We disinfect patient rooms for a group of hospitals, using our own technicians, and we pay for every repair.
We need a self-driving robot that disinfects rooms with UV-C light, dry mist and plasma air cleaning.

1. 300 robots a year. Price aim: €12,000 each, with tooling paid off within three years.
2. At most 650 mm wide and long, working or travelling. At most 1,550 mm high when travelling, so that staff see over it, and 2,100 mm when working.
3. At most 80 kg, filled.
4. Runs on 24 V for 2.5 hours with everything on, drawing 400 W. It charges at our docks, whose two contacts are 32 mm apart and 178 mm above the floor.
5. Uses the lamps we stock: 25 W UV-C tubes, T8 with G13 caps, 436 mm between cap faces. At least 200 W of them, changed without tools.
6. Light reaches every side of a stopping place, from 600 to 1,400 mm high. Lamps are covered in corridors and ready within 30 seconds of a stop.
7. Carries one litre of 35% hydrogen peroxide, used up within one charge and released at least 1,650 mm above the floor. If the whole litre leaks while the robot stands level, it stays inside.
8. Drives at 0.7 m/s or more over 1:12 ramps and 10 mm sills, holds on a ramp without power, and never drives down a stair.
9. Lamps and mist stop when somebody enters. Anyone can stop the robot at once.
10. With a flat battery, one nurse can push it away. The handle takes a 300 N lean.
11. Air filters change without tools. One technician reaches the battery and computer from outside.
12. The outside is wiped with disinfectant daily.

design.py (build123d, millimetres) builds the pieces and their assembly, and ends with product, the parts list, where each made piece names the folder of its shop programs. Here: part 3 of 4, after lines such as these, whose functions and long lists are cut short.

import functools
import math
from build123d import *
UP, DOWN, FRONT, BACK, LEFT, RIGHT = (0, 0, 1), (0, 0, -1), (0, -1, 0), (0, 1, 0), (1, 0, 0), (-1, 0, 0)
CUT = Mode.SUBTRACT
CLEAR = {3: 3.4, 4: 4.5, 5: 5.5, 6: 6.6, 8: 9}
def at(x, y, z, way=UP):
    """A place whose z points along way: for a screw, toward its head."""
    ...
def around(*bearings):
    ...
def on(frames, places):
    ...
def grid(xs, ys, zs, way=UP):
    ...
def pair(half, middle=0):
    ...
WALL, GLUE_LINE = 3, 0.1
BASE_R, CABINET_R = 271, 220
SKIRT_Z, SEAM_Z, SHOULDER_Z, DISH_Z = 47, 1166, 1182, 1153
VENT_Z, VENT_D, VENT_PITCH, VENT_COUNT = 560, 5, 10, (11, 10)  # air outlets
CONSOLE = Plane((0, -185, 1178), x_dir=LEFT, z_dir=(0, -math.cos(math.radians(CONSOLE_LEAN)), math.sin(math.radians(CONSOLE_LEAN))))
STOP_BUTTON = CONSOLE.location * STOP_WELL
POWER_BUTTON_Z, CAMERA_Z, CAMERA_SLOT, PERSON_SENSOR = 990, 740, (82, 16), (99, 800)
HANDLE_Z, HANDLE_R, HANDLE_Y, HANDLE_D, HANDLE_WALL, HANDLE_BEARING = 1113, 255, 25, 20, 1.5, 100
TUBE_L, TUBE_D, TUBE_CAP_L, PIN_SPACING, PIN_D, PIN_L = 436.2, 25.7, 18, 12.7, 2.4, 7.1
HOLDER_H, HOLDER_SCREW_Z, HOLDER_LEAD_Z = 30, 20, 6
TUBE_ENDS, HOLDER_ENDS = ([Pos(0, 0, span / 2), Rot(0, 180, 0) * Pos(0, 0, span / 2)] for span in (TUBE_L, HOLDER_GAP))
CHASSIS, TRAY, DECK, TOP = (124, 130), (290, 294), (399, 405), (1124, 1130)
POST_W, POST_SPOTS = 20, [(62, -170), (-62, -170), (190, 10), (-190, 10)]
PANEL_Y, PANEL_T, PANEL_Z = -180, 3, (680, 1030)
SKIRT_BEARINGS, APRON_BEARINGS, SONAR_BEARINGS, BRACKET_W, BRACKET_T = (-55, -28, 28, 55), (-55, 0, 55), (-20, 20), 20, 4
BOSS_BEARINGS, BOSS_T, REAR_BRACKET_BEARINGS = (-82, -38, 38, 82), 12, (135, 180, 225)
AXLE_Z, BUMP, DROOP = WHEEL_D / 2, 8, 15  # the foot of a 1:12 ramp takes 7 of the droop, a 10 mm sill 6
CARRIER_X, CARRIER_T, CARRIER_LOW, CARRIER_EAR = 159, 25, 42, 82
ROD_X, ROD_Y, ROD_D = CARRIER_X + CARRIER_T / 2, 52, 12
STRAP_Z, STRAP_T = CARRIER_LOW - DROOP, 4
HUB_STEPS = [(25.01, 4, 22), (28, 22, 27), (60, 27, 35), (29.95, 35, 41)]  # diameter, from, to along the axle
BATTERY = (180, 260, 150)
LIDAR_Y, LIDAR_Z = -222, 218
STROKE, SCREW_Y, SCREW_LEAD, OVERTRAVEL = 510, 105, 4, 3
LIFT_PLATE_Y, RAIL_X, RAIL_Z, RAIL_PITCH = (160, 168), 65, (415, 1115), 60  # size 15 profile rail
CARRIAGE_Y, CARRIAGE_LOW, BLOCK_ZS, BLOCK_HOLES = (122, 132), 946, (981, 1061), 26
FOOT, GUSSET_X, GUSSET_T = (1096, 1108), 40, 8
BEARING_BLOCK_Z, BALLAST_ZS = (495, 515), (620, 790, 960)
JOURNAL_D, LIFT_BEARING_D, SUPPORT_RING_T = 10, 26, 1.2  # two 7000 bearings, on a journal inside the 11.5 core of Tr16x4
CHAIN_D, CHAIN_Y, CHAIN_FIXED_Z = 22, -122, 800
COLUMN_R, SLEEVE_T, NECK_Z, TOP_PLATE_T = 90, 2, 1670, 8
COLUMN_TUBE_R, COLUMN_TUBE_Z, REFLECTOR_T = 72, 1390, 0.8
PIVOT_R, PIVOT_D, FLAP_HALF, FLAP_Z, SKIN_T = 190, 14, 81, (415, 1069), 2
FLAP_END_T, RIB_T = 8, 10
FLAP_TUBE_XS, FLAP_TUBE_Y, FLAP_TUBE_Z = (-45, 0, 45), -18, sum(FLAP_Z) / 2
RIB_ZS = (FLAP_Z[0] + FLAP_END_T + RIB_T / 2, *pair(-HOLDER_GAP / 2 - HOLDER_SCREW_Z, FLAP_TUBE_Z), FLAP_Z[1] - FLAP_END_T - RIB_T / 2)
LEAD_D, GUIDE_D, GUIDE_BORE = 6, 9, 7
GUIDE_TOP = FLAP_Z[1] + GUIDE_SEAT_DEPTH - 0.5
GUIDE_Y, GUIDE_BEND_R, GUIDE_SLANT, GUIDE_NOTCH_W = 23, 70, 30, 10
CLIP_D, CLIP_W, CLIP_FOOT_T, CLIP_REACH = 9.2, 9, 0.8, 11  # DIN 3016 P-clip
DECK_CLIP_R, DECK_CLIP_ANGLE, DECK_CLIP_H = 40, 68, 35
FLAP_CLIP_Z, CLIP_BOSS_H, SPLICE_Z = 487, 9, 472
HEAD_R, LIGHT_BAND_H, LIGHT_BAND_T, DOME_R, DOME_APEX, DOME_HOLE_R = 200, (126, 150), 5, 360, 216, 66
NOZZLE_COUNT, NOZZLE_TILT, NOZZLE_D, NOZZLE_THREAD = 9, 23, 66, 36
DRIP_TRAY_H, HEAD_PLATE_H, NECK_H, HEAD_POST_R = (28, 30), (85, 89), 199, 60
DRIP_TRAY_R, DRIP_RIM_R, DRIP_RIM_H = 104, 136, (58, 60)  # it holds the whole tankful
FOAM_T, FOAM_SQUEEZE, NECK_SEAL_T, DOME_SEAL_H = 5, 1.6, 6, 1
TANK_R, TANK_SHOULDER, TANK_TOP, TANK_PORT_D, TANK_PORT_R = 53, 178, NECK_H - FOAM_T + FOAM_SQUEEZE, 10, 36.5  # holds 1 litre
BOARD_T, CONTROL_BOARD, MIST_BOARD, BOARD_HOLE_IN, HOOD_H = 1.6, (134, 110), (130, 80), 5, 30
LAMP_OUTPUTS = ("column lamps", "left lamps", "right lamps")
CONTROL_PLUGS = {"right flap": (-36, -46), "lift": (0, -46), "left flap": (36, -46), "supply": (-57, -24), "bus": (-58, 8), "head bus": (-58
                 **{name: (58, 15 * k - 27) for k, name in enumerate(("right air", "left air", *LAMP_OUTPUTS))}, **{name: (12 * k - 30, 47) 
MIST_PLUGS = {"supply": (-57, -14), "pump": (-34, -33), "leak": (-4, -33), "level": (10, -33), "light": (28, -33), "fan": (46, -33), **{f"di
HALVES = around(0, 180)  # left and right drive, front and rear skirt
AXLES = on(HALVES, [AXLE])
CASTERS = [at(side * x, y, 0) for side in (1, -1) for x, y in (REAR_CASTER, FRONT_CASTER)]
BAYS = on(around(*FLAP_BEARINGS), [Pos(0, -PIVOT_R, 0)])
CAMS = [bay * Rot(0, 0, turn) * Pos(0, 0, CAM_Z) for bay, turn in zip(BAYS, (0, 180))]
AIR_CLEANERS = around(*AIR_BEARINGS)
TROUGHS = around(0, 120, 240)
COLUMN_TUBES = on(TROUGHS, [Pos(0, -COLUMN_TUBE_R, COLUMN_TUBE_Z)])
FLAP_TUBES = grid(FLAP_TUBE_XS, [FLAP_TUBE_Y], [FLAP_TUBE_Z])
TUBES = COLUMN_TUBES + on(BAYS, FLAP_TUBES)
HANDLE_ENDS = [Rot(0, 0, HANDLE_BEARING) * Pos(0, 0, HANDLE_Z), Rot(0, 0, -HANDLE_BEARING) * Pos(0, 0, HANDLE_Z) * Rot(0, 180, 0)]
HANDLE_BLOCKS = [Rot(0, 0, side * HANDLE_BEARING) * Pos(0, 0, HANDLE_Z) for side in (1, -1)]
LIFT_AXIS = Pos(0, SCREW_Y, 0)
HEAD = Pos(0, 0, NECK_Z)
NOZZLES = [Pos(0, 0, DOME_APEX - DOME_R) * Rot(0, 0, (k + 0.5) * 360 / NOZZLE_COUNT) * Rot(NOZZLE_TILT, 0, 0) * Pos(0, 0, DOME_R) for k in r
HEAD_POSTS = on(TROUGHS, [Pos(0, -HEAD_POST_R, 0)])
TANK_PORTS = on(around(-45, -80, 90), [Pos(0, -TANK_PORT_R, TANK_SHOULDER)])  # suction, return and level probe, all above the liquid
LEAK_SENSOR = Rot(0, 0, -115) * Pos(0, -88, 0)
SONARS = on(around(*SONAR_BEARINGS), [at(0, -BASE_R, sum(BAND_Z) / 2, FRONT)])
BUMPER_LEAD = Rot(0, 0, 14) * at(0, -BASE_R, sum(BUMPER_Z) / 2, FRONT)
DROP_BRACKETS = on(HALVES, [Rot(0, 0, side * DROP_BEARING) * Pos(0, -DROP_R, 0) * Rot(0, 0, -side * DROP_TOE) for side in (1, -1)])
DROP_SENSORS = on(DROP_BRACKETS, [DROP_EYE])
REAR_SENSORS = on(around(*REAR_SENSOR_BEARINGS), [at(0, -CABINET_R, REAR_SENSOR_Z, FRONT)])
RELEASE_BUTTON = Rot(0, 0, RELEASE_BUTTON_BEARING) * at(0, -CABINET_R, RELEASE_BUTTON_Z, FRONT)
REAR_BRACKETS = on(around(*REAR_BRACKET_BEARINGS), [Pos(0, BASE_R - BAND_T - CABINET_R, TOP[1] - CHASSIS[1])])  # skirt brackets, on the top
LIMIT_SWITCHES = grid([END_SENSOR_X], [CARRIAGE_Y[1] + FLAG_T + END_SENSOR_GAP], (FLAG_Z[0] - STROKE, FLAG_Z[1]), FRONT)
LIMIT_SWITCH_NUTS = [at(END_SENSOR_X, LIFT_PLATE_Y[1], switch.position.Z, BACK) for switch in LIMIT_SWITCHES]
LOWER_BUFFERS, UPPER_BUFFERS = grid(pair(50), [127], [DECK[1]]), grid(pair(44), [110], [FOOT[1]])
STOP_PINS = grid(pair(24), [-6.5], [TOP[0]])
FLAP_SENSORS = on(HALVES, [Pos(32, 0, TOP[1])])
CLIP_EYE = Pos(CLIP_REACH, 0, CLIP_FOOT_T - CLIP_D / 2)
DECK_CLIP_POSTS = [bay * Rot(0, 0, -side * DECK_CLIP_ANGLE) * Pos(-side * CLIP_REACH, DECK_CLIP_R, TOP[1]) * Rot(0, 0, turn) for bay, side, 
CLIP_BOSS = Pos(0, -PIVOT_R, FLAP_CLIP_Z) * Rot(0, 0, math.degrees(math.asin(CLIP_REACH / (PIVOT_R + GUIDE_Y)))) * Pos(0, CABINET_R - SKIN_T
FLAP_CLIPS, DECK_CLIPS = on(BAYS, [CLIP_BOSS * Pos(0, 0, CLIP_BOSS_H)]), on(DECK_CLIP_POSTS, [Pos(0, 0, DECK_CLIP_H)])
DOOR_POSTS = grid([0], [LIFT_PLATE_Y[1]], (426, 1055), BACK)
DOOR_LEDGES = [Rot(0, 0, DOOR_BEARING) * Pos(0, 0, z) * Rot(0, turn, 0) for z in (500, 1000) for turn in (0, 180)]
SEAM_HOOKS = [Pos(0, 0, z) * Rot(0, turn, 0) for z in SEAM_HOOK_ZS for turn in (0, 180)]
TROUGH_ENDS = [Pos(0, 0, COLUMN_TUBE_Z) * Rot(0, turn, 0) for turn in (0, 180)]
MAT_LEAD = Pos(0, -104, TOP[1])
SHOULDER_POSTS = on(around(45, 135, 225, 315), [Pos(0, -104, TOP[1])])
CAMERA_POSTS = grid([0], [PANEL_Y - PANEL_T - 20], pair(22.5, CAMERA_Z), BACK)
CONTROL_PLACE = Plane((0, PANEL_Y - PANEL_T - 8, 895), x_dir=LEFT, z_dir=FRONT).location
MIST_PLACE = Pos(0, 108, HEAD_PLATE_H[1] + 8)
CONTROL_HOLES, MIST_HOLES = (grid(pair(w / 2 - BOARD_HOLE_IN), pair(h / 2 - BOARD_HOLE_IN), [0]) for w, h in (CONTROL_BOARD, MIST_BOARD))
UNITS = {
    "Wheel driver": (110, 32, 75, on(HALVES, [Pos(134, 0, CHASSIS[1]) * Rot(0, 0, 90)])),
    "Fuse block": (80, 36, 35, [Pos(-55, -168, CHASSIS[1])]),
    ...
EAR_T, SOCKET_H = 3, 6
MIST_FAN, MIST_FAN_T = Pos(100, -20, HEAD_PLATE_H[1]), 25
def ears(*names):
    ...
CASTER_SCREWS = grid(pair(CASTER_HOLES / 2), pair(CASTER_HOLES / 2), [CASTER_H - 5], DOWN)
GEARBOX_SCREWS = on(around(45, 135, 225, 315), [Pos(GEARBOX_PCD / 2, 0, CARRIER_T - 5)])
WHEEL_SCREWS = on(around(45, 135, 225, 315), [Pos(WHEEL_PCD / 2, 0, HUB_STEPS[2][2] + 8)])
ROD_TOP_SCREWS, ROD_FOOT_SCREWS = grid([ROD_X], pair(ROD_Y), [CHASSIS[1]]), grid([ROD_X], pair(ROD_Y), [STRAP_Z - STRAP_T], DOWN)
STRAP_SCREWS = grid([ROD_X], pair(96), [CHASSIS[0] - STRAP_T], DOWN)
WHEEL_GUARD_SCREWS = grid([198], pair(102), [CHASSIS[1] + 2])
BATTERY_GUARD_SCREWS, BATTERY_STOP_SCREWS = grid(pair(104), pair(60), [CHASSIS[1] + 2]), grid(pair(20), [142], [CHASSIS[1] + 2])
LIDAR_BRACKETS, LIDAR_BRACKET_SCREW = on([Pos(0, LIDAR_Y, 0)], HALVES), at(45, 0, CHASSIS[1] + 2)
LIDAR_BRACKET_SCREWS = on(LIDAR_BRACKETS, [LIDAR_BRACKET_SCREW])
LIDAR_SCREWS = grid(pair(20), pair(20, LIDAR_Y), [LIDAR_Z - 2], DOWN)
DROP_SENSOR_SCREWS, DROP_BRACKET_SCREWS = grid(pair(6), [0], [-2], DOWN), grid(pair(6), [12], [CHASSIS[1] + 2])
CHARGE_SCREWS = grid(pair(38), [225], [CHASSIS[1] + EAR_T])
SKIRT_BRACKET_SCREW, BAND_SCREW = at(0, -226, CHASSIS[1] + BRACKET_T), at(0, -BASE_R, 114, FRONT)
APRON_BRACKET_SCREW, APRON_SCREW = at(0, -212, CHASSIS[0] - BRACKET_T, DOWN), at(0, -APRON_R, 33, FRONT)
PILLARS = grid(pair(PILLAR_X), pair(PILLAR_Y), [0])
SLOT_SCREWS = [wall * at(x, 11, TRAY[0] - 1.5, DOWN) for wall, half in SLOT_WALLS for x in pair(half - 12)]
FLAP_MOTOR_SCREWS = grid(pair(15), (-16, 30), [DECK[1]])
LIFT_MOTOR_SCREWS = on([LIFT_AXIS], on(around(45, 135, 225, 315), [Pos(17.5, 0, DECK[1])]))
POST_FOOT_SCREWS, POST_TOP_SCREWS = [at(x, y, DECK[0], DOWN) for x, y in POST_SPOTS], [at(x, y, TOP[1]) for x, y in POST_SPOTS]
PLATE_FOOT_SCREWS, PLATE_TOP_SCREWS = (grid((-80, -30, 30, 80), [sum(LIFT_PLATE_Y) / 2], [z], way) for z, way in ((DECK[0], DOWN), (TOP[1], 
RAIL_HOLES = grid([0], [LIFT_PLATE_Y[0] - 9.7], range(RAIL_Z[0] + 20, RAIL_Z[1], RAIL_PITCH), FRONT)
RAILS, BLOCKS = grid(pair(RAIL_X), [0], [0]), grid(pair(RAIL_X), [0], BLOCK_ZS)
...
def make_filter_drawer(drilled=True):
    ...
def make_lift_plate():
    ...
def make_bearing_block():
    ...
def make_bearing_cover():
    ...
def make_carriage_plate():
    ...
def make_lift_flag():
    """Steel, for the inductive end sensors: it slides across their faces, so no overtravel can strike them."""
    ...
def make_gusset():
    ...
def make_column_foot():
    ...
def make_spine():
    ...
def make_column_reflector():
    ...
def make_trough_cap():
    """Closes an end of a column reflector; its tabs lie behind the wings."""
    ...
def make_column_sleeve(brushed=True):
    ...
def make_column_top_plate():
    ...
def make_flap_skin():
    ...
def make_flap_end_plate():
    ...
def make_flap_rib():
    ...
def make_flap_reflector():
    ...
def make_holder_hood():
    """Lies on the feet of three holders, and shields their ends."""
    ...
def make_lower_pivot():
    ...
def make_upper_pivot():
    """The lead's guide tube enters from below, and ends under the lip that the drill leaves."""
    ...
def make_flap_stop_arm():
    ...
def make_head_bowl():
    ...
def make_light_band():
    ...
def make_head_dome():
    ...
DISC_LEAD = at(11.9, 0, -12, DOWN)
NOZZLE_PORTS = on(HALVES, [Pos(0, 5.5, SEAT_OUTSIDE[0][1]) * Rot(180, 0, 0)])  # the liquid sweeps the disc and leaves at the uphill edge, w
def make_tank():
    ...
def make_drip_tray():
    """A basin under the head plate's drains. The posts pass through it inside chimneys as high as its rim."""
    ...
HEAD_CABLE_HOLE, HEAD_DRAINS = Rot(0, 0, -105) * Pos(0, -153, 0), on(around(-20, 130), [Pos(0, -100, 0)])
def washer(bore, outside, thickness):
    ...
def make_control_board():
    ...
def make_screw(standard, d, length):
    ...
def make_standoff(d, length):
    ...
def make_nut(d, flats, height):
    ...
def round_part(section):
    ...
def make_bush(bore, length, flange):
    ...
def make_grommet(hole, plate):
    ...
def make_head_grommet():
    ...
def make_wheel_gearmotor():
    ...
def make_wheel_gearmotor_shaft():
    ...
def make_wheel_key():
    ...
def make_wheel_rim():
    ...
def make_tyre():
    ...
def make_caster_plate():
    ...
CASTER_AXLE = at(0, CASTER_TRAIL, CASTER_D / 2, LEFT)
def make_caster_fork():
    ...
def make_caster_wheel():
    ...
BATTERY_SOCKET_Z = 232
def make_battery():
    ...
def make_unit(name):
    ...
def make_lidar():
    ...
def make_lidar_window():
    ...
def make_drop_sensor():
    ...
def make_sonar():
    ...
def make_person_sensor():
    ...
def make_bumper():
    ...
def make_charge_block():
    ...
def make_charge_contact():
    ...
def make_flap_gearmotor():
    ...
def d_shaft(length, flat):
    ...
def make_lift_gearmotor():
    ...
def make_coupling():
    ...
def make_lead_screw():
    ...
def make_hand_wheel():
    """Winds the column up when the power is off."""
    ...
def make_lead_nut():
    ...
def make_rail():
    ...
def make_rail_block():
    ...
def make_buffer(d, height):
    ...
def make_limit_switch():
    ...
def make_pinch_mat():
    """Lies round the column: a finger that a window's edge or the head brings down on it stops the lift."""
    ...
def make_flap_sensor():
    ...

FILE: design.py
def make_stop_pin():
    return round_part([(1.5, 0), (2.1, 0), (2.52, 0.8), (2.52, 15.2), (2.1, 16), (1.5, 16)])


def guide_corners():
    """Down the flap's axis, through the reflector's slot, and on through the ribs' notches to the flap's clip."""
    slant = math.radians(GUIDE_SLANT)
    knee = RIB_ZS[2] + RIB_T / 2 + GUIDE_BEND_R * math.tan(slant / 2)
    return [(0, 0, GUIDE_TOP), (0, 0, knee + GUIDE_Y / math.tan(slant)), (0, GUIDE_Y, knee), (0, GUIDE_Y, FLAP_CLIP_Z + CLIP_W / 2)]


def make_lead_guide():
    """Shut in between the flap's clip and the pivot's lip. The lead turns in it as a flexible shaft does, clear of cut edges and of the tubes' light."""
    with BuildPart() as guide:
        with BuildLine() as way:
            FilletPolyline(guide_corners(), radius=GUIDE_BEND_R)
        with BuildSketch(level(GUIDE_TOP)):
            Circle(GUIDE_D / 2)
            Circle(GUIDE_BORE / 2, mode=CUT)
        sweep(path=way.line)
    return guide.part


def make_lead_clip():
    """Drawn shut on the lead, which its rubber lining grips."""
    eye = [CLIP_EYE * Rot(90, 0, 0)]
    with BuildPart() as clip:
        block(-CLIP_W / 2, CLIP_REACH, *pair(CLIP_W / 2), 0, CLIP_FOOT_T)
        barrel(CLIP_D, *pair(CLIP_W / 2), eye)
        barrel(LEAD_D, *pair(CLIP_W), eye, CUT)
        holes(CLEAR[4], [Pos(0, 0, CLIP_FOOT_T)])
    return clip.part


def make_clip_boss():
    return round_part([(0, 0), (7, 0), (7, 1), (4, 1), (4, CLIP_BOSS_H), (2, CLIP_BOSS_H), (2, 1), (0, 1)])


def make_chain_foot_bracket():
    with BuildPart() as bracket:
        extrude(oblong(-52, 52, -7, 7, 4, level(FOOT[0])), -2)
        barrel(CHAIN_D + 7, FOOT[0] - 20, FOOT[0])
        barrel(CHAIN_D + 1, FOOT[0] - 20, FOOT[0], mode=CUT)
        holes(CLEAR[4], CHAIN_FOOT_SCREWS)
    return bracket.part


def make_chain_panel_bracket():
    with BuildPart() as bracket:
        block(-23, 23, PANEL_Y, PANEL_Y + 2, *pair(10, CHAIN_FIXED_Z))
        block(-4, 4, PANEL_Y, CHAIN_Y, *pair(10, CHAIN_FIXED_Z))
        barrel(CHAIN_D + 7, -10, 10, [Pos(0, CHAIN_Y, CHAIN_FIXED_Z)])
        barrel(CHAIN_D + 1, -10, 10, [Pos(0, CHAIN_Y, CHAIN_FIXED_Z)], CUT)
        holes(CLEAR[4], CHAIN_PANEL_SCREWS)
    return bracket.part


def make_slot_nut():
    half = [(2.8, -3.6), (2.8, -4.8), (5, -4.8), (5, -6.3), (3, -8.3)]
    with BuildPart() as nut:
        extrude(outline(half + [(-u, v) for u, v in half[::-1]], Plane.XZ), 5, both=True)
        holes(4, [Pos()])
    return nut.part


def make_uv_tube():
    end = TUBE_L / 2 - TUBE_CAP_L
    return round_part([(0, -end), (TUBE_D / 2, -end, 1), (TUBE_D / 2, end, 1), (0, end)])


def make_tube_cap():
    with BuildPart() as cap:
        turned([(0, -TUBE_CAP_L), (12.5, -TUBE_CAP_L), (12.5, 0, 2), (0, 0)])
        barrel(PIN_D, 0, PIN_L, grid(pair(PIN_SPACING / 2), [0], [0]))
    return cap.part


def make_tube_holder():
    with BuildPart() as holder:
        extrude(outline([(-13, HOLDER_H), (-13, -13, 12), (13, -13, 12), (13, HOLDER_H)]), 12)
        block(-13, 13, HOLDER_H - 3, HOLDER_H, 0, HOLDER_SCREW_Z + 6)
        barrel(PIN_SPACING + PIN_D + 0.04, 0, 8, mode=CUT)
        block(-1.5, 1.5, -14, 0, 0, 8, CUT)
        holes(CLEAR[3], [at(0, HOLDER_H - 3, HOLDER_SCREW_Z, FRONT)])
    return holder.part


def fan(size, depth, screws, hole):
    with BuildPart() as frame:
        extrude(oblong(*pair(size / 2), *pair(size / 2), 5), depth)
        barrel(size - 4, 0, depth, mode=CUT)
        barrel(0.4 * size, 1, depth - 1)
        with Locations(on(around(*range(0, 360, 60)), [Pos(0.33 * size - 1, 0, depth / 2) * Rot(40, 0, 0)])):
            Box(0.32 * size, 0.24 * size, 1.2)
        barrel(hole, 0, depth, grid(pair(screws / 2), pair(screws / 2), [0]), CUT)
    return frame.part


def make_plasma_module():
    with BuildPart() as cassette:
        block(-52, 52, FAN_Y + 1, FAN_Y + 33, *pair(58, VENT_Z))
        for x in range(-30, 31, 10):
            block(*pair(4, x), FAN_Y, FAN_Y + 33, *pair(46, VENT_Z), CUT)
        holes(4, FAN_SCREWS, 38)
    return cassette.part


def make_filter():
    (width, length, _), top = FILTER, DRAWER_Z + DRAWER_H
    with BuildPart() as cartridge:
        block(*pair(width / 2), *pair(length / 2, FILTER_Y), DRAWER_Z + WALL, top)
        for x in range(-36, 37, 12):
            extrude(outline([(x, DRAWER_Z + 20), (x + 4, top), (x - 4, top)], front_plane(DUCT_BACK_Y - 12)), 78, mode=CUT)
    return cartridge.part


def make_drawer_seal(width, thickness, length):
    """Squeezed by a quarter: the fan draws through the filter, and not round its drawer."""
    with BuildPart() as tape:
        block(*pair(length / 2), -thickness, 0, *pair(width / 2))
    return tape.part


def make_camera():
    with BuildPart() as camera:
        extrude(oblong(-12.5, 12.5, *pair(45, CAMERA_Z), 12, front_plane(CAMERA_POSTS[0].position.Y)), 25)
        holes(3, CAMERA_POSTS, 7.5)
        holes(8, grid([0], [CAMERA_POSTS[0].position.Y - 25], (CAMERA_Z - 25, CAMERA_Z, CAMERA_Z + 25), FRONT), 1)
    return camera.part


def make_stop_button():
    return round_part([(0, -18), (11, -18), (11, 0), (15, 0), (15, 6), (10, 6), (10, 10), (20, 10), (20, 19, 3), (0, 22)])


def make_stop_contact_block():
    with BuildPart() as contacts:
        barrel(29, -14, -WALL)
        extrude(oblong(-15, 15, -14, 14, 2, level(-14)), -28)
        barrel(22, -20, 0, mode=CUT)
    return contacts.part


def make_power_button():
    return round_part([(0, -28), (11, -28), (11, 0.9), (14, 0.9), (13, 2.5), (8, 2.5), (8, 1.5), (7, 1.5), (7, 2.5), (0, 2.5)])


def make_led_strip():
    with BuildPart() as strip:
        extrude(sector(HEAD_R - LIGHT_BAND_T - 2.5, HEAD_R - LIGHT_BAND_T, -178, 178, LIGHT_BAND_H[0] + 6), 10)
    return strip.part


def make_dome_seal():
    """Squeezed by a third."""
    return washer(2 * (HEAD_R - LIGHT_BAND_T), 2 * HEAD_R, 1.5 * DOME_SEAL_H)


def make_o_ring(bore, cord):
    with BuildPart() as ring:
        Torus((bore + cord) / 2, cord / 2)
    return ring.part


def make_disc_seal():
    return round_part([(7, 2.7), (10.95, 2.7), (10.95, 6.8), (7, 6.8), (7, 5.1), (10, 5.1), (10, 4.4), (7, 4.4)])  # squeezed to 3.5


def make_mist_disc():
    return round_part([(0.4, 4.4), (10, 4.4), (10, 5.1), (4, 5.1), (4, 4.7), (0.4, 4.7)])


ELBOW_H, ELBOW_L = 8, 14
NOZZLE_BARB, TANK_BARB = at(0, 0, ELBOW_H, LEFT), at(0, 0, ELBOW_H, FRONT)

def make_nozzle_elbow():
    with BuildPart() as elbow:
        extrude(hexagon(8, 0), ELBOW_H + 5)
        barrel(5, -6, 0)
        barrel(6, 0, ELBOW_L, [NOZZLE_BARB])
        barrel(3, -1.5, ELBOW_L, [NOZZLE_BARB], CUT)
        barrel(2.4, -6, ELBOW_H, mode=CUT)
    return elbow.part


def make_tank_grommet():
    r = TANK_PORT_D / 2
    return round_part([(3, -5), (r, -5), (r + 0.8, -3.4), (r + 0.05, -3.4), (r + 0.05, 0), (r + 2, 0), (r + 2, 1.5), (3, 1.5)])


def tank_plug(reach):
    """A stem that reaches so far into the tank. Its barb squeezes the grommet's wall by a sixth."""
    turned([(0, -reach), (2.9, -reach), (2.9, -6), (3.3, -5), (3.3, 1.5), (5.5, 1.5), (5.5, ELBOW_H + 5, 1), (0, ELBOW_H + 5)])


TANK_DEPTH = TANK_SHOULDER - DRIP_TRAY_H[1] - WALL


def make_tank_fitting(reach, orifice):
    with BuildPart() as fitting:
        tank_plug(reach)
        barrel(6, 0, ELBOW_L, [TANK_BARB])
        barrel(4, -2, ELBOW_L, [TANK_BARB], CUT)
        barrel(orifice, -reach, ELBOW_H, mode=CUT)
    return fitting.part


def make_level_sensor():
    with BuildPart() as probe:
        tank_plug(TANK_DEPTH - 3)
    return probe.part


FLAP_HOLDER_SCREWS = on(on(FLAP_TUBES, HOLDER_SCREWS), [Pos(0, 0, 1)])
SKIRT_BRACKETS, APRON_BRACKETS = on(HALVES, around(*SKIRT_BEARINGS)), on(HALVES, around(*APRON_BEARINGS))
BOARD_SEATS = on([CONTROL_PLACE], CONTROL_HOLES) + on([HEAD * MIST_PLACE], MIST_HOLES)
FASTENERS = {
    "Caster screw": ("ISO4762", 6, 30, on(CASTERS, CASTER_SCREWS)),
    "Gearbox screw": ("ISO4762", 5, 30, on(AXLES, GEARBOX_SCREWS)),
    "Wheel screw": ("ISO4762", 6, 16, on(AXLES, WHEEL_SCREWS)),
    "Hub screw": ("ISO4762", 5, 20, on(AXLES, [Pos(0, 0, HUB_STEPS[-1][2] + 2)])),
    "Rod top screw": ("ISO4762", 6, 16, on(HALVES, ROD_TOP_SCREWS)),
    "Rod foot screw": ("ISO7380", 6, 16, on(HALVES, ROD_FOOT_SCREWS)),
    "Strap screw": ("ISO4762", 6, 10, on(HALVES, STRAP_SCREWS)),
    "Guard screw": ("ISO7380", 4, 8, on(HALVES, WHEEL_GUARD_SCREWS + BATTERY_STOP_SCREWS) + BATTERY_GUARD_SCREWS + LIDAR_BRACKET_SCREWS),
    "Base unit screw": ("ISO7380", 4, 8, CHARGE_SCREWS + ears("Wheel driver", "Fuse block", "Contactor", "Brake release")),
    "Skirt bracket screw": ("ISO7380", 4, 8, on(SKIRT_BRACKETS, [SKIRT_BRACKET_SCREW])),
    "Apron bracket screw": ("ISO7380", 4, 8, on(APRON_BRACKETS, [APRON_BRACKET_SCREW])),
    "Band screw": ("ISO7380", 4, 10, on(SKIRT_BRACKETS, [BAND_SCREW])),
    "Apron screw": ("ISO7380", 4, 8, on(APRON_BRACKETS, [APRON_SCREW])),
    "Lidar screw": ("ISO7380", 3, 6, LIDAR_SCREWS),
    "Drop sensor screw": ("ISO7380", 3, 6, on(DROP_SENSORS, DROP_SENSOR_SCREWS)),
    "Drop bracket screw": ("ISO7380", 4, 8, on(DROP_BRACKETS, DROP_BRACKET_SCREWS)),
    "Pillar foot screw": ("ISO7380", 8, 20, on(PILLARS, [at(0, 0, CHASSIS[0], DOWN)])),
    "Pillar stud": ("ROD", 8, 30, on(PILLARS, [at(0, 0, sum(TRAY) / 2 + 15)])),
    "Pillar top screw": ("ISO7380", 8, 20, on(PILLARS, [at(0, 0, DECK[1])])),
    "Slot screw": ("ISO7380", 4, 6, SLOT_SCREWS),
    "Tray screw": ("ISO7380", 4, 8, ears("Computer", "Router", "Converter", "Safety relay", "Gas sensor", "Speaker")),
    "Motor screw": ("ISO7380", 4, 12, on(BAYS, FLAP_MOTOR_SCREWS) + LIFT_MOTOR_SCREWS),
    "Post foot screw": ("ISO4762", 6, 20, POST_FOOT_SCREWS),
    "Post top screw": ("ISO4762", 6, 20, POST_TOP_SCREWS),
    "Plate foot screw": ("ISO4762", 4, 16, PLATE_FOOT_SCREWS),
    "Plate top screw": ("ISO4762", 4, 16, PLATE_TOP_SCREWS),
    "Rail screw": ("ISO4762", 4, 16, on(RAILS, RAIL_HOLES)),
    "Block screw": ("ISO4762", 4, 14, on(BLOCKS, BLOCK_SCREWS)),
    "Gusset screw": ("ISO4762", 4, 20, on(GUSSETS, GUSSET_BACK_SCREWS)),
    "Foot screw": ("ISO4762", 4, 20, on(GUSSETS, GUSSET_TOP_SCREWS) + CARRIAGE_SCREWS),
    "Flag screw": ("ISO7380", 4, 10, FLAG_SCREWS),
    "Nut screw": ("ISO4762", 4, 20, NUT_SCREWS),
    "Bearing block screw": ("ISO4762", 5, 20, BEARING_BLOCK_SCREWS),
    "Bearing cover screw": ("ISO7380", 4, 12, BEARING_COVER_SCREWS),
    "Ballast screw": ("ISO7380", 4, 8, ears("Ballast")),
    "Chain foot screw": ("ISO7380", 4, 8, CHAIN_FOOT_SCREWS),
    "Chain panel screw": ("ISO7380", 4, 12, CHAIN_PANEL_SCREWS),
    "Spine foot screw": ("ISO4762", 6, 25, SPINE_FOOT_SCREWS),
    "Spine top screw": ("ISO4762", 6, 25, SPINE_TOP_SCREWS),
    "Sleeve screw": ("ISO7380", 4, 8, SLEEVE_SCREWS),
    "Column holder screw": ("TAPPING", 2.9, 9.5, on(COLUMN_TUBES, HOLDER_SCREWS)),
    "Trough screw": ("TAPPING", 2.9, 6.5, on(TROUGHS, on(TROUGH_ENDS, TROUGH_SCREWS))),
    "Flap holder screw": ("ISO7380", 3, 10, on(BAYS, FLAP_HOLDER_SCREWS)),
    "Reflector screw": ("ISO7380", 3, 6, on(BAYS, REFLECTOR_SCREWS)),
    "End plate screw": ("ISO10642", 4, 16, on(BAYS, on(FLAP_ENDS, END_PLATE_SCREWS))),
    "Pivot screw": ("ISO10642", 4, 16, on(BAYS, on(FLAP_ENDS, PIVOT_SCREWS))),
    "Pivot set screw": ("ISO4026", 4, 10, on(BAYS, [PIVOT_SET_SCREW])),
    "Cam set screw": ("ISO4026", 4, 6, on(CAMS, [CAM_SET_SCREW])),
    "Coupling set screw": ("ISO4026", 4, 8, on([LIFT_AXIS], COUPLING_SET_SCREWS)),
    "Hand wheel set screw": ("ISO4026", 4, 8, [LIFT_AXIS * HAND_WHEEL_SET_SCREW]),
    "End switch screw": ("ISO7380", 3, 16, on(BAYS, FLAP_SENSOR_SCREWS)),
    "Clip screw": ("ISO7380", 4, 6, on(FLAP_CLIPS + DECK_CLIPS, [Pos(0, 0, CLIP_FOOT_T)])),
    "Liner foot screw": ("ISO7380", 4, 8, on(BAYS, LINER_FOOT_SCREWS)),
    "Liner top screw": ("TAPPING", 2.9, 13, on(BAYS, LINER_TOP_SCREWS)),
    "Duct screw": ("ISO7380", 4, 8, on(AIR_CLEANERS, DUCT_SCREWS)),
    "Fan plate screw": ("TAPPING", 2.9, 6.5, on(AIR_CLEANERS, FAN_PLATE_SCREWS)),
    "Fan screw": ("ISO4762", 4, 35, on(AIR_CLEANERS, FAN_SCREWS)),
    "Panel screw": ("ISO7380", 4, 8, PANEL_SCREWS),
    "Camera screw": ("ISO7380", 3, 8, on(CAMERA_POSTS, [Pos(0, 0, 20 + PANEL_T)])),
    "Board screw": ("ISO7380", 3, 6, on(BOARD_SEATS[:4], [Pos(0, 0, BOARD_T)]) + on(BOARD_SEATS[4:], [Pos(0, 0, BOARD_T + HOOD_H + 1)])),
    "Boss screw": ("ISO4762", 4, 20, on(around(*BOSS_BEARINGS), [BOSS_SCREW])),
    "Rear bracket screw": ("ISO7380", 4, 10, on(REAR_BRACKETS, [SKIRT_BRACKET_SCREW])),
    "Rear shell screw": ("ISO7380", 4, 8, REAR_SHELL_SCREWS),
    "Shoulder screw": ("ISO7380", 4, 12, on(SHOULDER_POSTS, [Pos(0, 0, DISH_Z + 3 - TOP[1])])),
    "Door screw": ("ISO7380", 4, 8, on(DOOR_POSTS, [Pos(0, 0, CABINET_R - LIFT_PLATE_Y[1])])),
    "Handle screw": ("ISO4762", 6, 40, on(HANDLE_ENDS, HANDLE_SCREWS)),
    "Handle block screw": ("ISO4762", 5, 20, on(HANDLE_BLOCKS, HANDLE_BLOCK_SCREWS)),
    "Head unit screw": ("ISO7380", 4, 8, ears("Pump")),
    "Mist fan screw": ("ISO4762", 4, 30, on([HEAD * MIST_FAN], MIST_FAN_SCREWS)),
    "Neck screw": ("ISO7380", 4, 12, on([HEAD * Pos(0, 0, NECK_H + WALL)], HEAD_POSTS)),
}


def screws(name):
    *size, places = FASTENERS[name]
    return copies(make_screw(*size), places)


def units(name):
    return copies(make_unit(name), UNITS[name][3])


def copies(piece, places):
    return [place * piece for place in places]


# Cables and hoses
# Their ties, hose clamps, the plugs at the covers and chain ends, and all clips but those of the flaps' leads are left out

POWER, SIGNAL, LAMP_LEAD, HOSE = "red rubber", "black rubber", "white plastic", "clear"  # every cable holds two cores or more


def run(d, finish, *route):
    """A cable through its corners, each rounded to a good three diameters. A body's name in the route carries what follows it, and a number is the radius from there on."""
    body, radius, corners, radii = "frame", 3.15 * d, [], []
    for item in route:
        if isinstance(item, str):
            body = item
        elif isinstance(item, (int, float)):
            radius = item
        else:
            corners.append((body, Vector(item)))
            radii.append(radius)
    ways = [(b - a).normalized() for (_, a), (_, b) in zip(corners, corners[1:])]
    through = [(*corners[0], ways[0])]
    for (body, corner), radius, before, after in zip(corners[1:], radii[1:], ways, ways[1:]):
        reach = radius * math.tan(math.radians(before.get_angle(after)) / 2)
        through += [(body, corner - before * reach, before), (body, corner + after * reach, after)] if reach > 0.2 else [(body, corner, after)]
    through.append((*corners[-1], ways[-1]))
    return {"d": d, "finish": finish, "through": [[body, [round(v, 2) for v in point], [round(v, 4) for v in way]] for body, point, way in through]}


def spot(frame, x=0, y=0, z=0):
    return (frame * Pos(x, y, z)).position


def ring_spot(r, bearing, z):
    return spot(Rot(0, 0, bearing), 0, -r, z)


def out_of(name, along, z, copy=0):
    """A plug in the socket strip of a cased unit, and the corner above it."""
    plug = spot(UNITS[name][3][copy], along, 0, UNITS[name][2] + SOCKET_H)
    return [plug, (plug.X, plug.Y, z)]


def into(*socket):
    return out_of(*socket)[::-1]


def control_plug(name):
    return [spot(CONTROL_PLACE, *CONTROL_PLUGS[name], z) for z in (BOARD_T, 24)]


def mist_plug(name):
    return [spot(HEAD * MIST_PLACE, *MIST_PLUGS[name], z) for z in (BOARD_T, 21)]


def ballast_plug(side, row, dz):
    return [(side * x, LIFT_PLATE_Y[1] + 12, BALLAST_ZS[row] + dz) for x in (UNITS["Ballast"][1] / 2 + SOCKET_H, 98)]


def riser(x, y, z0, z1):
    return [(x, y, z0), (x, y, z1)]


def front_lane(x, low, y=-178):
    """Down the front of the board panel, past the camera and through the deck."""
    return [(math.copysign(max(abs(x), 19), x), -212, 805), (math.copysign(max(abs(x), 19), x), -200, 680), *riser(x, y, 600, low)]


def base_cables():
    socket_y = BATTERY[1] / 2 + 4
    yield run(9, POWER, (-8, -socket_y, BATTERY_SOCKET_Z), *into("Fuse block", 30, BATTERY_SOCKET_Z))
    yield run(7, POWER, (0, socket_y, BATTERY_SOCKET_Z), *riser(0, 232, BATTERY_SOCKET_Z, 190))
    yield run(9, POWER, *out_of("Fuse block", 20, 212), *into("Contactor", -12, 212))
    yield run(9, POWER, *out_of("Contactor", 0, 212), *into("Contactor", -4, 212, 1))
    yield run(6, POWER, *out_of("Fuse block", 12, 226), (85, -150, 236), (150, -125, 236), *into("Wheel driver", -44, 236))
    yield run(6, POWER, *out_of("Fuse block", -33, 236), (-150, -125, 236), *into("Wheel driver", 44, 236, 1))
    yield run(4, POWER, *out_of("Fuse block", -12, 195), *riser(44, -142, 245, 352), (80, -70, 352), *into("Converter", -36, 352))
    yield run(4, POWER, *out_of("Converter", 30, 368), *into("Computer", 72, 368))
    yield run(3, POWER, *out_of("Fuse block", -18, 205), *riser(-46, -140, 245, 345), *into("Safety relay", -42, 345))
    yield run(3, SIGNAL, *out_of("Contactor", 12, 215), *riser(36, -140, 250, 345), *into("Safety relay", 36, 345))
    yield run(3, SIGNAL, *out_of("Contactor", 12, 224, 1), (90, -144, 228), *riser(50, -136, 228, 340), *into("Safety relay", 42, 340))
    yield run(3, SIGNAL, *out_of("Contactor", 15, 240, 2), *riser(-165, 108, 240, 348), (-90, -50, 356), *into("Safety relay", -36, 356))
    yield run(3, SIGNAL, *out_of("Safety relay", 31, 360), *into("Computer", 44, 360))
    yield run(3, POWER, *out_of("Fuse block", 25, 222), (101, -138, 222), (101, 125, 222), *into("Brake release", 6, 222))
    yield run(3, POWER, *out_of("Brake release", -14, 228), *into("Wheel driver", 44, 228))
    yield run(3, POWER, *out_of("Brake release", -4, 284), (-100, 145, 284), (-100, -44, 250), *into("Wheel driver", 36, 250, 1))
    yield run(4, SIGNAL, *out_of("Router", 20, 368), *into("Computer", -72, 368))
    yield run(4, SIGNAL, *out_of("Gas sensor", 0, 366), *into("Computer", 62, 366))
    yield run(3, SIGNAL, *out_of("Speaker", -24, 366), *into("Computer", -62, 366))
    yield run(4, SIGNAL, (0, LIDAR_Y + 25, 244), *riser(0, -156, 244, 368), *into("Computer", 0, 368))
    bumper = [spot(BUMPER_LEAD, z=-6), spot(BUMPER_LEAD, z=-19), spot(Pos(0, 0, 120) * BUMPER_LEAD, z=-19)]
    yield run(3, SIGNAL, *bumper, (48, -200, 232), *riser(28, -148, 240, 342), *into("Safety relay", 26, 342))
    yield run(3, SIGNAL, *(spot(HALVES[1], *point) for point in bumper), *riser(-108, 174, 250, 312), (-92, 120, 312), (-98, 70, 312), (-98, -60, 342), *into("Safety relay", -30, 342))
    for copy, (side, hand) in enumerate(((1, "left"), (-1, "right"))):
        hole = spot(MOTOR_CABLE_HOLES[copy])
        yield run(8, POWER, *out_of("Wheel driver", 28, 245, copy), *riser(hole.X, hole.Y, 245, AXLE_Z), f"{hand} carrier", *(spot(AXLES[copy], x, 0, -90) for x in (68, 39)))
        yield run(4, SIGNAL, *out_of("Computer", side * 52, 362), *riser(side * 20, -156, 362, 248), (side * 85, -144, 248), (side * 158, -120, 248), *into("Wheel driver", side * -20, 248, copy))
    for drop, sonar in zip(DROP_SENSORS, on(HALVES, SONARS[::-1])):
        side, leads = math.copysign(1, drop.position.X), ([spot(drop, 0, y, 5) for y in (7, 20)], [spot(sonar, z=z) for z in (-18, -27)])
        for k, (plug, corner) in enumerate(leads):
            if drop.position.Y < 0:
                rest = [*riser(side * (6 + 8 * k), -148, 196 + 26 * k, 373), *into("Computer", side * (8 + 8 * k), 373)]
            else:
                rest = [*riser(side * (181 - 6 * k), 100, 250, 355), (side * 90, 56 + 4 * k, 374), *into("Computer", side * (21 + 5 * k), 374)]
            yield run(2.5, SIGNAL, plug, corner, (corner.X, corner.Y, 200), *rest)


def cabinet_cables():
    chain_top, over = CHAIN_FIXED_Z + 10, TOP[1] + 22
    yield run(5, POWER, *control_plug("supply"), *front_lane(-39, 360), *riser(-28, -156, 315, 225), *into("Fuse block", 4, 195))
    yield run(4, SIGNAL, *control_plug("bus"), *front_lane(-32, 386), *into("Computer", -36, 386))
    yield run(4, SIGNAL, *riser(0, -215, CAMERA_Z - 45, 670), *riser(4, -178, 600, 390), *into("Computer", 36, 390))
    yield run(5, SIGNAL, *control_plug("lift"), *front_lane(-19, 380), (-52, 95, 380), (-52, SCREW_Y, DECK[0] - 80), (-26, SCREW_Y, DECK[0] - 80))
    yield run(5, SIGNAL, spot(STOP_BUTTON, z=-42), spot(STOP_BUTTON, z=-66), *riser(22, -146, 1035, 350), *into("Safety relay", 10, 350))
    yield run(3, SIGNAL, *(spot(on_nose(0, POWER_BUTTON_Z), z=z) for z in (-28, -82)), *riser(12, -157, 900, BATTERY_SOCKET_Z), (12, -BATTERY[1] / 2 - 4, BATTERY_SOCKET_Z))
    for switch, end, lane, (x, y) in zip(LIMIT_SWITCHES, ("down", "up"), (32, -5), ((-108, 168), (-112, 163))):
        yield run(3, SIGNAL, *control_plug(f"lift {end}"), *front_lane(lane, 377), (-45, 0, 377), *riser(x, y, 377, switch.position.Z), *(spot(switch, z=z) for z in (-54, -40)))
    for row, (name, (x, y)) in enumerate(zip(LAMP_OUTPUTS, ((98, 166), (103, 169), (95, 161)))):
        yield run(3, SIGNAL, *control_plug(name), *front_lane(12 + 7 * row, 391, -170), (48 + 4 * row, 0, 391), *riser(x, y, 391, BALLAST_ZS[row] - 100), *ballast_plug(1, row, -16)[::-1])
    yield run(7, POWER, *out_of("Fuse block", -26, 215), (-100, -136, 215), (-100, 120, 215), *into("Contactor", 6, 215, 2))
    yield run(7, POWER, *out_of("Contactor", -15, 210, 2), *riser(-101, 163, 260, 520), *ballast_plug(-1, 0, -12)[::-1])
    yield run(3, SIGNAL, *(spot(MAT_LEAD, z=z - TOP[1]) for z in (DISH_Z + 3, TOP[1] + 11)), *riser(31, -147, TOP[1] + 11, 1060), *riser(29, -140, 1000, 354), *into("Safety relay", 18, 354))
    yield run(3, SIGNAL, *(spot(RELEASE_BUTTON, z=z) for z in (-28, -44)), (100, 178, 1070), *riser(118, 160, 1030, 680), *riser(110, 154, 640, 345), *riser(168, 110, 325, 240), *into("Brake release", 14, 230))
    for sensor, (x, y), along in zip(REAR_SENSORS, ((104, 152), (-111, 156), (-105, 152)), (-10, -16, -22)):
        inside = spot(sensor, z=-26)
        yield run(2.5, SIGNAL, spot(sensor, z=-12), inside, (1.1 * x, max(y, inside.Y - 20), 1060), *riser(x, y, 680, 386), (along, -40, 386), *into("Safety relay", along, 386))
    for row in (0, 1):
        yield run(6, POWER, *ballast_plug(-1, row, 16), *ballast_plug(-1, row + 1, -16)[::-1])
    yield run(6, LAMP_LEAD, *ballast_plug(1, 0, 10), *riser(108, 163, 560, 380), (58, 60, 380), *riser(38, -162, 380, 850), *riser(5, CHAIN_Y, 850, chain_top))
    yield run(5, POWER, *out_of("Fuse block", -4, 200), *riser(-37, -149, 235, 845), *riser(-5, CHAIN_Y, 845, chain_top))
    yield run(3, SIGNAL, *control_plug("head bus"), (-20, -212, 968), (-20, -140, 968), *riser(0, CHAIN_Y - 6, 900, chain_top))
    for copy, (side, hand) in enumerate(((1, "left"), (-1, "right"))):
        bay, cleaner = BAYS[copy], AIR_CLEANERS[copy]
        yield run(4, SIGNAL, *control_plug(f"{hand} flap"), *front_lane(side * 26, DECK[0] - 18), *(spot(bay, 0, y, DECK[0] - 18) for y in (135, 107)))
        yield run(3, POWER, *control_plug(f"{hand} air"), *front_lane((39, -12)[copy], 394), (side * 42, 0, 394), *riser(side * 98, 156, 394, 650), *(spot(cleaner, 0, -156, z) for z in (650, VENT_Z + 58)))
        yield run(3, SIGNAL, *(spot(cleaner, 0, y, z) for y, z in ((-156, VENT_Z + 58), (-156, 640), (-190, 640), (-190, VENT_Z + 46))))
        yield run(2.5, SIGNAL, *(spot(person_sensors()[copy], z=z) for z in (-12, -22)), *front_lane(side * 36, 362, -170)[1:], *into("Safety relay", side * 3, 362))
        for x, state in ((49, "open"), (-49, "shut")):
            lane = side * (35 + x / 25)
            yield run(2.5, SIGNAL, *control_plug(f"{hand} {state}"), (lane, -208, 1040), *riser(lane, -152, 1072, over), spot(bay, side * -62, 42, over),
                      *([spot(bay, side * x, 32, over)] if state == "open" else []), spot(bay, side * x, 0, over), spot(bay, side * x, 0, TOP[1] + 10))
        eye = DECK_CLIPS[copy] * CLIP_EYE
        yield run(LEAD_D, LAMP_LEAD, *ballast_plug(side, copy + 1, 10), *riser(side * 104, 160, 1060, eye.position.Z), spot(eye, y=side * 88), eye.position, spot(bay, z=eye.position.Z),
                  f"{hand} flap", GUIDE_BEND_R, *(spot(bay, *corner) for corner in guide_corners()[1:]), spot(bay, 0, GUIDE_Y, SPLICE_Z))  # the flap carries its way, but holds it only at the clip
        for holder in on(FLAP_TUBES, HOLDER_LEADS):
            x, y, z = holder.position
            lane, depth = math.copysign(28 + 2.5 * (z < FLAP_TUBE_Z), x) if x else math.copysign(24, z - FLAP_TUBE_Z), GUIDE_Y - GUIDE_D / 2
            yield run(2, LAMP_LEAD, f"{hand} flap", *(spot(bay, *point) for point in ((0, GUIDE_Y, SPLICE_Z), *riser(lane, depth, SPLICE_Z, z), (x, depth, z), (x, y, z))))


def column_cables():
    bend, low = -CHAIN_Y / 2, CHAIN_FIXED_Z - 40
    yield {"d": CHAIN_D, "finish": "black plastic", "through": [["frame", (0, CHAIN_Y, CHAIN_FIXED_Z + 10), DOWN], ["frame", (0, CHAIN_Y, CHAIN_FIXED_Z - 10), DOWN],
                                                                 ["column", (0, CHAIN_Y, low), DOWN], ["column", (0, -bend, low - bend), BACK], ["column", (0, 0, low), UP], ["column", (0, 0, FOOT[0]), UP]]}
    under_hood, loom = mist_plug("supply")[1].Z, NECK_Z + HEAD_PLATE_H[1] + 54
    yield run(6, POWER, "column", *riser(0, 0, FOOT[0], NECK_Z + 17), *(spot(HEAD * HEAD_CABLE_HOLE, 0, y, h) for y, h in ((55, 17), (0, 63), (0, under_hood - NECK_Z))), *mist_plug("supply")[::-1])
    for tube in COLUMN_TUBES:
        for lane, holder in zip((66, 63), HOLDER_LEADS):
            yield run(2.5, LAMP_LEAD, "column", spot(tube, 0, lane, FOOT[0] - COLUMN_TUBE_Z), spot(tube, 0, lane, holder.position.Z), spot(tube * holder))
    outlets, inlets = ([[spot(HEAD * nozzle * port * NOZZLE_BARB, z=z) for z in (ELBOW_L, ELBOW_L + 24)] for nozzle in NOZZLES] for port in NOZZLE_PORTS)
    for k, nozzle in enumerate(on([HEAD], NOZZLES)):
        plug, bearing, lane = mist_plug(f"disc {k + 1}"), 25 + 40 * k, 182 - 3 * abs(k - 4)
        way_round = [ring_spot(lane, b, under_hood) for b in (range(145, bearing - 1, -20) if k < 4 else range(205, bearing + 1, 20))]
        corners = [Vector(plug[1].X, math.sqrt(lane ** 2 - plug[1].X ** 2), under_hood), *way_round]
        yield run(2, SIGNAL, "column", *plug, *corners, (corners[-1].X, corners[-1].Y, loom), *(spot(nozzle * DISC_LEAD, z=z) for z in (36, -16.5)))
        if k != 6:
            yield run(6, HOSE, "column", *outlets[k], *inlets[(k + 1) % NOZZLE_COUNT][::-1])
    suction, back, probe = (HEAD * port * TANK_BARB for port in TANK_PORTS)
    yield run(6, HOSE, "column", *(spot(suction, z=z) for z in (ELBOW_L, ELBOW_L + 10)), *into("Pump", -20, suction.position.Z - 10))
    yield run(6, HOSE, "column", *out_of("Pump", 7, inlets[7][1].Z), *inlets[7][::-1])
    yield run(6, HOSE, "column", *outlets[6], *(spot(back, z=z) for z in (ELBOW_L + 40, ELBOW_L)))
    yield run(3, SIGNAL, "column", *mist_plug("pump"), (-58, 48, under_hood), (-76, 22, loom), *into("Pump", 18, loom))
    yield run(2.5, SIGNAL, "column", *mist_plug("leak"), (-40, 52, under_hood - 4), *(spot(HEAD * LEAK_SENSOR, z=h) for h in (under_hood - 4 - NECK_Z, HEAD_PLATE_H[1] + 6)))
    yield run(2.5, SIGNAL, "column", *mist_plug("level"), (62, 48, under_hood), *(spot(probe, z=z) for z in (36, 5.5)))
    yield run(3, SIGNAL, "column", *mist_plug("fan"), (58, 56, under_hood), *(spot(HEAD * MIST_FAN, 0, y, 18) for y in (48, 30)))
    yield run(3, SIGNAL, "column", *mist_plug("light"), (60, 52, under_hood), ring_spot(HEAD_R - LIGHT_BAND_T - 2.5, 110, NECK_Z + LIGHT_BAND_H[0] + 11))


def harness():
    return [*base_cables(), *cabinet_cables(), *column_cables()]


if __name__ == "__main__":
    HERE = Location()
    WHEEL_BEARINGS = on(AXLES, grid([0], [0], (15, 3)))
    SCREW_BEARINGS = grid([0], [SCREW_Y], (BEARING_BLOCK_Z[1] - 16, BEARING_BLOCK_Z[1] - 8))
    RODS = on(HALVES, grid([ROD_X], pair(ROD_Y), [0]))
    assembly = Compound(children=[
        HERE * make_chassis_plate(),  # Chassis plate-1
        *copies(make_caster_riser(), CASTERS),  # Caster riser
        *copies(make_caster_plate(), CASTERS),  # Caster plate
        *copies(make_caster_fork(), CASTERS),  # Caster fork
        *copies(make_caster_wheel(), on(CASTERS, [CASTER_AXLE])),  # Caster wheel
        *copies(make_motor_carrier(), AXLES),  # Motor carrier
        *copies(make_bush(ROD_D, 35, 20), on([Pos(0, 0, CARRIER_EAR)], RODS)),  # Guide bush
        *copies(make_guide_rod(), on([Pos(0, 0, STRAP_Z)], RODS)),  # Guide rod
        *copies(make_suspension_spring(), on([Pos(0, 0, CARRIER_EAR + 1)], RODS)),  # Suspension spring
        *copies(make_suspension_strap(), HALVES),  # Suspension strap
        *copies(washer(29.3, 37, 7), WHEEL_BEARINGS),  # Wheel bearing outer ring
        *copies(washer(25, 28.8, 7), WHEEL_BEARINGS),  # Wheel bearing inner ring
        *copies(make_bearing_spacer(), AXLES),  # Bearing spacer
        *copies(make_hub_spacer(), AXLES),  # Hub spacer
        *copies(make_wheel_gearmotor(), AXLES),  # Wheel gearmotor
        *copies(make_wheel_gearmotor_shaft(), AXLES),  # Wheel gearmotor shaft
        *copies(make_wheel_key(), AXLES),  # Wheel key
        *copies(make_wheel_hub(), AXLES),  # Wheel hub
        *copies(washer(5.3, 22, 2), on(AXLES, [Pos(0, 0, HUB_STEPS[-1][2])])),  # Hub washer
        *copies(make_wheel_rim(), AXLES),  # Wheel rim
        *copies(make_tyre(), AXLES),  # Tyre
        *copies(make_wheel_guard(), HALVES),  # Wheel guard
        HERE * make_battery(),  # Battery-1
        HERE * make_battery_pad(),  # Battery pad-1
        HERE * make_battery_guard(),  # Battery guard-1
        *copies(make_battery_stop(), HALVES),  # Battery stop
        *units("Wheel driver"),  # Wheel driver
        *units("Fuse block"),  # Fuse block
        *units("Contactor"),  # Contactor
        *units("Brake release"),  # Brake release
        *units("Speaker"),  # Speaker
        HERE * make_charge_block(),  # Charge block-1
        *copies(make_charge_contact(), grid(pair(16), [0], [0])),  # Charge contact
        *copies(make_lidar_bracket(), LIDAR_BRACKETS),  # Lidar bracket
        HERE * make_lidar(),  # Lidar-1
        Pos(0, LIDAR_Y, LIDAR_Z) * make_lidar_window(),  # Lidar window-1
        *copies(make_drop_sensor(), DROP_SENSORS),  # Drop sensor
        *copies(make_drop_bracket(), DROP_BRACKETS),  # Drop bracket

        *copies(make_skirt_bracket(), SKIRT_BRACKETS + REAR_BRACKETS),  # Skirt bracket
        *copies(make_apron_bracket(), APRON_BRACKETS),  # Apron bracket
        *copies(make_apron(), HALVES),  # Apron
        *copies(make_lower_pillar(), on([Pos(0, 0, CHASSIS[1])], PILLARS)),  # Lower pillar
        *copies(make_upper_pillar(), on([Pos(0, 0, TRAY[1])], PILLARS)),  # Upper pillar
        HERE * make_slot_liner(),  # Slot liner-1
        HERE * make_tray(),  # Tray-1
        *units("Computer"),  # Computer
        *units("Router"),  # Router
        *units("Converter"),  # Converter
        *units("Safety relay"),  # Safety relay
        *units("Gas sensor"),  # Gas sensor
        HERE * make_deck(),  # Deck-1
        HERE * make_top_deck(),  # Top deck-1
        *copies(make_post(), [Pos(x, y, DECK[1]) for x, y in POST_SPOTS]),  # Post
        *copies(make_slot_nut(), [Pos(screw.position) * Rot(90, 0, 0) for screw in PANEL_SCREWS]),  # Slot nut
        HERE * make_board_panel(),  # Board panel-1
        CONTROL_PLACE * make_control_board(),  # Control board-1
        *copies(make_standoff(3, 8), on(BOARD_SEATS, [Pos(0, 0, -8)])),  # Board standoff
        HERE * make_camera(),  # Depth camera-1
        *copies(make_standoff(3, 20), CAMERA_POSTS),  # Camera standoff
        *copies(make_bay_liner(), BAYS),  # Bay liner
        *copies(make_air_duct(), AIR_CLEANERS),  # Air duct
        *copies(make_fan_plate(), AIR_CLEANERS),  # Fan plate
        *copies(fan(92, 25, 82.5, 4.3), on(AIR_CLEANERS, [at(0, FAN_Y, VENT_Z, FRONT)])),  # Air fan
        *copies(make_plasma_module(), AIR_CLEANERS),  # Plasma module
        *copies(make_filter_seat(), AIR_CLEANERS),  # Filter seat
        *copies(make_filter_drawer(), AIR_CLEANERS),  # Filter drawer
        *copies(make_filter(), AIR_CLEANERS),  # Filter
        *copies(make_drawer_seal(*SIDE_SEAL), on(AIR_CLEANERS, SIDE_SEALS)),  # Drawer side seal
        *copies(make_drawer_seal(*BACK_SEAL), on(AIR_CLEANERS, [BACK_SEAL_PLACE])),  # Drawer back seal
        *copies(round_part([(0, 0), (5, 0), (5, 3), (0, 3)]), on(AIR_CLEANERS, [DRAWER_MAGNET * Pos(0, 0, -3)])),  # Drawer magnet
        *copies(make_grommet(12, 1), on(AIR_CLEANERS, DUCT_CABLE_HOLES)),  # Small grommet
        *copies(make_grommet(20, 6), MOTOR_CABLE_HOLES + on([Pos(0, 0, TOP[1])], LAMP_CABLE_HOLES + SIGNAL_CABLE_HOLES)),  # Medium grommet
        *copies(make_grommet(26, 6), on([Pos(0, 0, DECK[1])], LAMP_CABLE_HOLES)),  # Large grommet
        HEAD * HEAD_CABLE_HOLE * Pos(0, 0, HEAD_PLATE_H[1]) * make_head_grommet(),  # Head grommet-1
        HERE * make_lift_plate(),  # Lift plate-1
        *copies(make_rail(), RAILS),  # Rail
        *copies(make_rail_block(), BLOCKS),  # Rail block
        *units("Ballast"),  # Ballast
        HERE * make_lift_gearmotor(),  # Lift gearmotor-1
        LIFT_AXIS * d_shaft(26, 3.5),  # Lift gearmotor shaft-1
        LIFT_AXIS * make_coupling(),  # Coupling-1
        HERE * make_bearing_block(),  # Bearing block-1
        *copies(washer(16.8, LIFT_BEARING_D, 8), SCREW_BEARINGS),  # Lift bearing outer ring
        *copies(washer(JOURNAL_D, 16.2, 8), SCREW_BEARINGS),  # Lift bearing inner ring
        HERE * make_bearing_cover(),  # Bearing cover-1
        *copies(washer(JOURNAL_D + 0.1, 16, SUPPORT_RING_T), on(SCREW_BEARINGS[:1], grid([0], [0], (16, -SUPPORT_RING_T)))),  # Support ring
        SCREW_BEARINGS[0] * Pos(0, 0, -SUPPORT_RING_T - 5) * make_nut(JOURNAL_D, 16, 5),  # Lock nut-1
        LIFT_AXIS * make_hand_wheel(),  # Hand wheel-1
        LIFT_AXIS * make_lead_screw(),  # Lead screw-1
        HERE * make_lead_nut(),  # Lead nut-1
        *copies(make_buffer(20, CARRIAGE_LOW - STROKE - OVERTRAVEL - DECK[1]), LOWER_BUFFERS),  # Lower buffer
        *copies(make_buffer(16, TOP[0] - OVERTRAVEL - FOOT[1]), UPPER_BUFFERS),  # Upper buffer
        *copies(make_limit_switch(), LIMIT_SWITCHES),  # Lift end sensor
        *copies(make_nut(8, 13, 4), [*LIMIT_SWITCH_NUTS, HEAD * LEAK_SENSOR * Pos(0, 0, HEAD_PLATE_H[1])]),  # Jam nut
        HERE * make_carriage_plate(),  # Carriage plate-1
        HERE * make_lift_flag(),  # Lift flag-1
        *copies(make_gusset(), GUSSETS),  # Gusset
        HERE * make_column_foot(),  # Column foot-1
        HERE * make_chain_foot_bracket(),  # Chain foot bracket-1
        HERE * make_chain_panel_bracket(),  # Chain panel bracket-1
        *copies(make_nut(4, 7, 5), [at(screw.position.X, PANEL_Y - PANEL_T, CHAIN_FIXED_Z, FRONT) for screw in CHAIN_PANEL_SCREWS]),  # Chain nut
        HERE * make_spine(),  # Spine-1
        *copies(make_column_reflector(), TROUGHS),  # Column reflector
        *copies(make_trough_cap(), on(TROUGHS, TROUGH_ENDS)),  # Trough cap
        HERE * make_column_sleeve(),  # Column sleeve-1
        HEAD * make_column_top_plate(),  # Column top plate-1
        *copies(make_uv_tube(), TUBES),  # UV lamp
        *copies(make_tube_cap(), on(TUBES, TUBE_ENDS)),  # Tube cap
        *copies(make_tube_holder(), on(TUBES, HOLDER_ENDS)),  # Tube holder
        *copies(make_flap_skin(), BAYS),  # Flap skin
        *copies(make_flap_end_plate(), on(BAYS, FLAP_ENDS)),  # Flap end plate
        *copies(make_flap_rib(), on(BAYS, grid([0], [0], RIB_ZS))),  # Flap rib
        *copies(make_flap_reflector(), BAYS),  # Flap reflector
        *copies(make_holder_hood(), on(BAYS, on(FLAP_TUBES[1:2], HOLDER_ENDS))),  # Holder hood
        *copies(make_lower_pivot(), BAYS),  # Lower pivot
        *copies(make_upper_pivot(), BAYS),  # Upper pivot
        *copies(make_bush(PIVOT_D, 7, 22), on(grid([0], [0], (DECK[1], TOP[1])), BAYS)),  # Flap bush
        LIFT_AXIS * Pos(0, 0, TOP[1]) * make_bush(10, 7, 15),  # Lift bush-1
        *copies(make_flap_gearmotor(), BAYS),  # Flap gearmotor
        *copies(d_shaft(15, 3), BAYS),  # Flap gearmotor shaft
        *copies(make_flap_stop_arm(), CAMS),  # Flap stop arm
        *copies(make_stop_pin(), on(BAYS, STOP_PINS)),  # Stop pin
        *copies(make_flap_sensor(), on(BAYS, FLAP_SENSORS)),  # Flap end sensor
        *copies(make_lead_guide(), BAYS),  # Lead guide
        *copies(make_lead_clip(), FLAP_CLIPS + DECK_CLIPS),  # Lead clip
        *copies(make_clip_boss(), on(BAYS, [CLIP_BOSS])),  # Clip boss
        *copies(make_standoff(4, DECK_CLIP_H), DECK_CLIP_POSTS),  # Clip standoff
        HERE * make_front_shell(),  # Front shell-1
        HERE * make_rear_shell(),  # Rear shell-1
        *copies(make_shell_boss(), around(*BOSS_BEARINGS)),  # Shell boss
        *copies(make_seam_strip(), HALVES),  # Seam strip
        *copies(make_seam_hook(), SEAM_HOOKS),  # Seam hook
        *copies(make_sensor_band(), HALVES),  # Sensor band
        *copies(make_sonar(), on(HALVES, SONARS)),  # Ultrasonic sensor
        *copies(make_bumper(), HALVES),  # Bumper
        HERE * make_nose(),  # Nose-1
        on_nose(0, CAMERA_Z) * make_camera_window(),  # Camera window-1
        on_nose(0, POWER_BUTTON_Z) * make_power_button(),  # Power button-1
        on_nose(0, POWER_BUTTON_Z) * washer(22, 27, 1),  # Power button seal-1
        on_nose(0, POWER_BUTTON_Z) * Pos(0, 0, -WALL - 3.18) * make_nut(22, 25, 3),  # Power button nut-1
        RELEASE_BUTTON * make_power_button(),  # Release button-1
        RELEASE_BUTTON * washer(22, 27, 1),  # Release button seal-1
        RELEASE_BUTTON * Pos(0, 0, -WALL - 3.36) * make_nut(22, 25, 3),  # Release button nut-1
        *copies(make_person_sensor(), person_sensors() + REAR_SENSORS),  # Person sensor
        CONSOLE.location * make_console(),  # Console-1
        STOP_BUTTON * make_stop_button(),  # Stop button-1
        STOP_BUTTON * make_stop_contact_block(),  # Stop contact block-1
        HERE * make_shoulder_cover(),  # Shoulder cover-1
        *copies(make_standoff(4, DISH_Z - WALL - TOP[1]), SHOULDER_POSTS),  # Shoulder standoff
        Pos(0, 0, DISH_Z) * make_wiper(),  # Wiper-1
        Pos(0, 0, DISH_Z + 1.5) * make_wiper_ring(),  # Wiper ring-1
        Pos(0, 0, DISH_Z + 3) * make_pinch_mat(),  # Pinch mat-1
        HERE * make_service_door(),  # Service door-1
        *copies(make_door_ledge(), DOOR_LEDGES),  # Door ledge
        *copies(make_standoff(4, CABINET_R - SKIN_T - LIFT_PLATE_Y[1]), DOOR_POSTS),  # Door standoff
        Pos(0, HANDLE_Y, HANDLE_Z) * make_handle_bar(),  # Handle bar-1
        *copies(make_handle_end(), HANDLE_ENDS),  # Handle end
        *copies(make_handle_block(), HANDLE_BLOCKS),  # Handle block
        *copies(make_handle_key(), HANDLE_BLOCKS),  # Handle key
        HEAD * make_head_bowl(),  # Head bowl-1
        HEAD * make_light_band(),  # Light band-1
        HEAD * make_led_strip(),  # LED strip-1
        HEAD * make_head_dome(),  # Head dome-1
        HEAD * Pos(0, 0, LIGHT_BAND_H[1] - 1.25 * DOME_SEAL_H) * make_dome_seal(),  # Dome seal-1
        *copies(make_standoff(4, DRIP_RIM_H[0] - WALL), on([HEAD * Pos(0, 0, WALL)], HEAD_POSTS)),  # Bowl standoff
        *copies(make_standoff(4, HEAD_PLATE_H[0] - DRIP_RIM_H[1]), on([HEAD * Pos(0, 0, DRIP_RIM_H[1])], HEAD_POSTS)),  # Tank standoff
        *copies(make_standoff(4, NECK_H - HEAD_PLATE_H[1]), on([HEAD * Pos(0, 0, HEAD_PLATE_H[1])], HEAD_POSTS)),  # Neck standoff
        HEAD * make_drip_tray(),  # Drip tray-1
        HEAD * make_tank(),  # Tank-1
        *copies(make_tank_grommet(), on([HEAD], TANK_PORTS)),  # Tank grommet
        HEAD * TANK_PORTS[0] * make_tank_fitting(TANK_DEPTH - 3, 3.5),  # Tank fitting-1
        HEAD * TANK_PORTS[1] * make_tank_fitting(10, 0.8),  # Return fitting-1
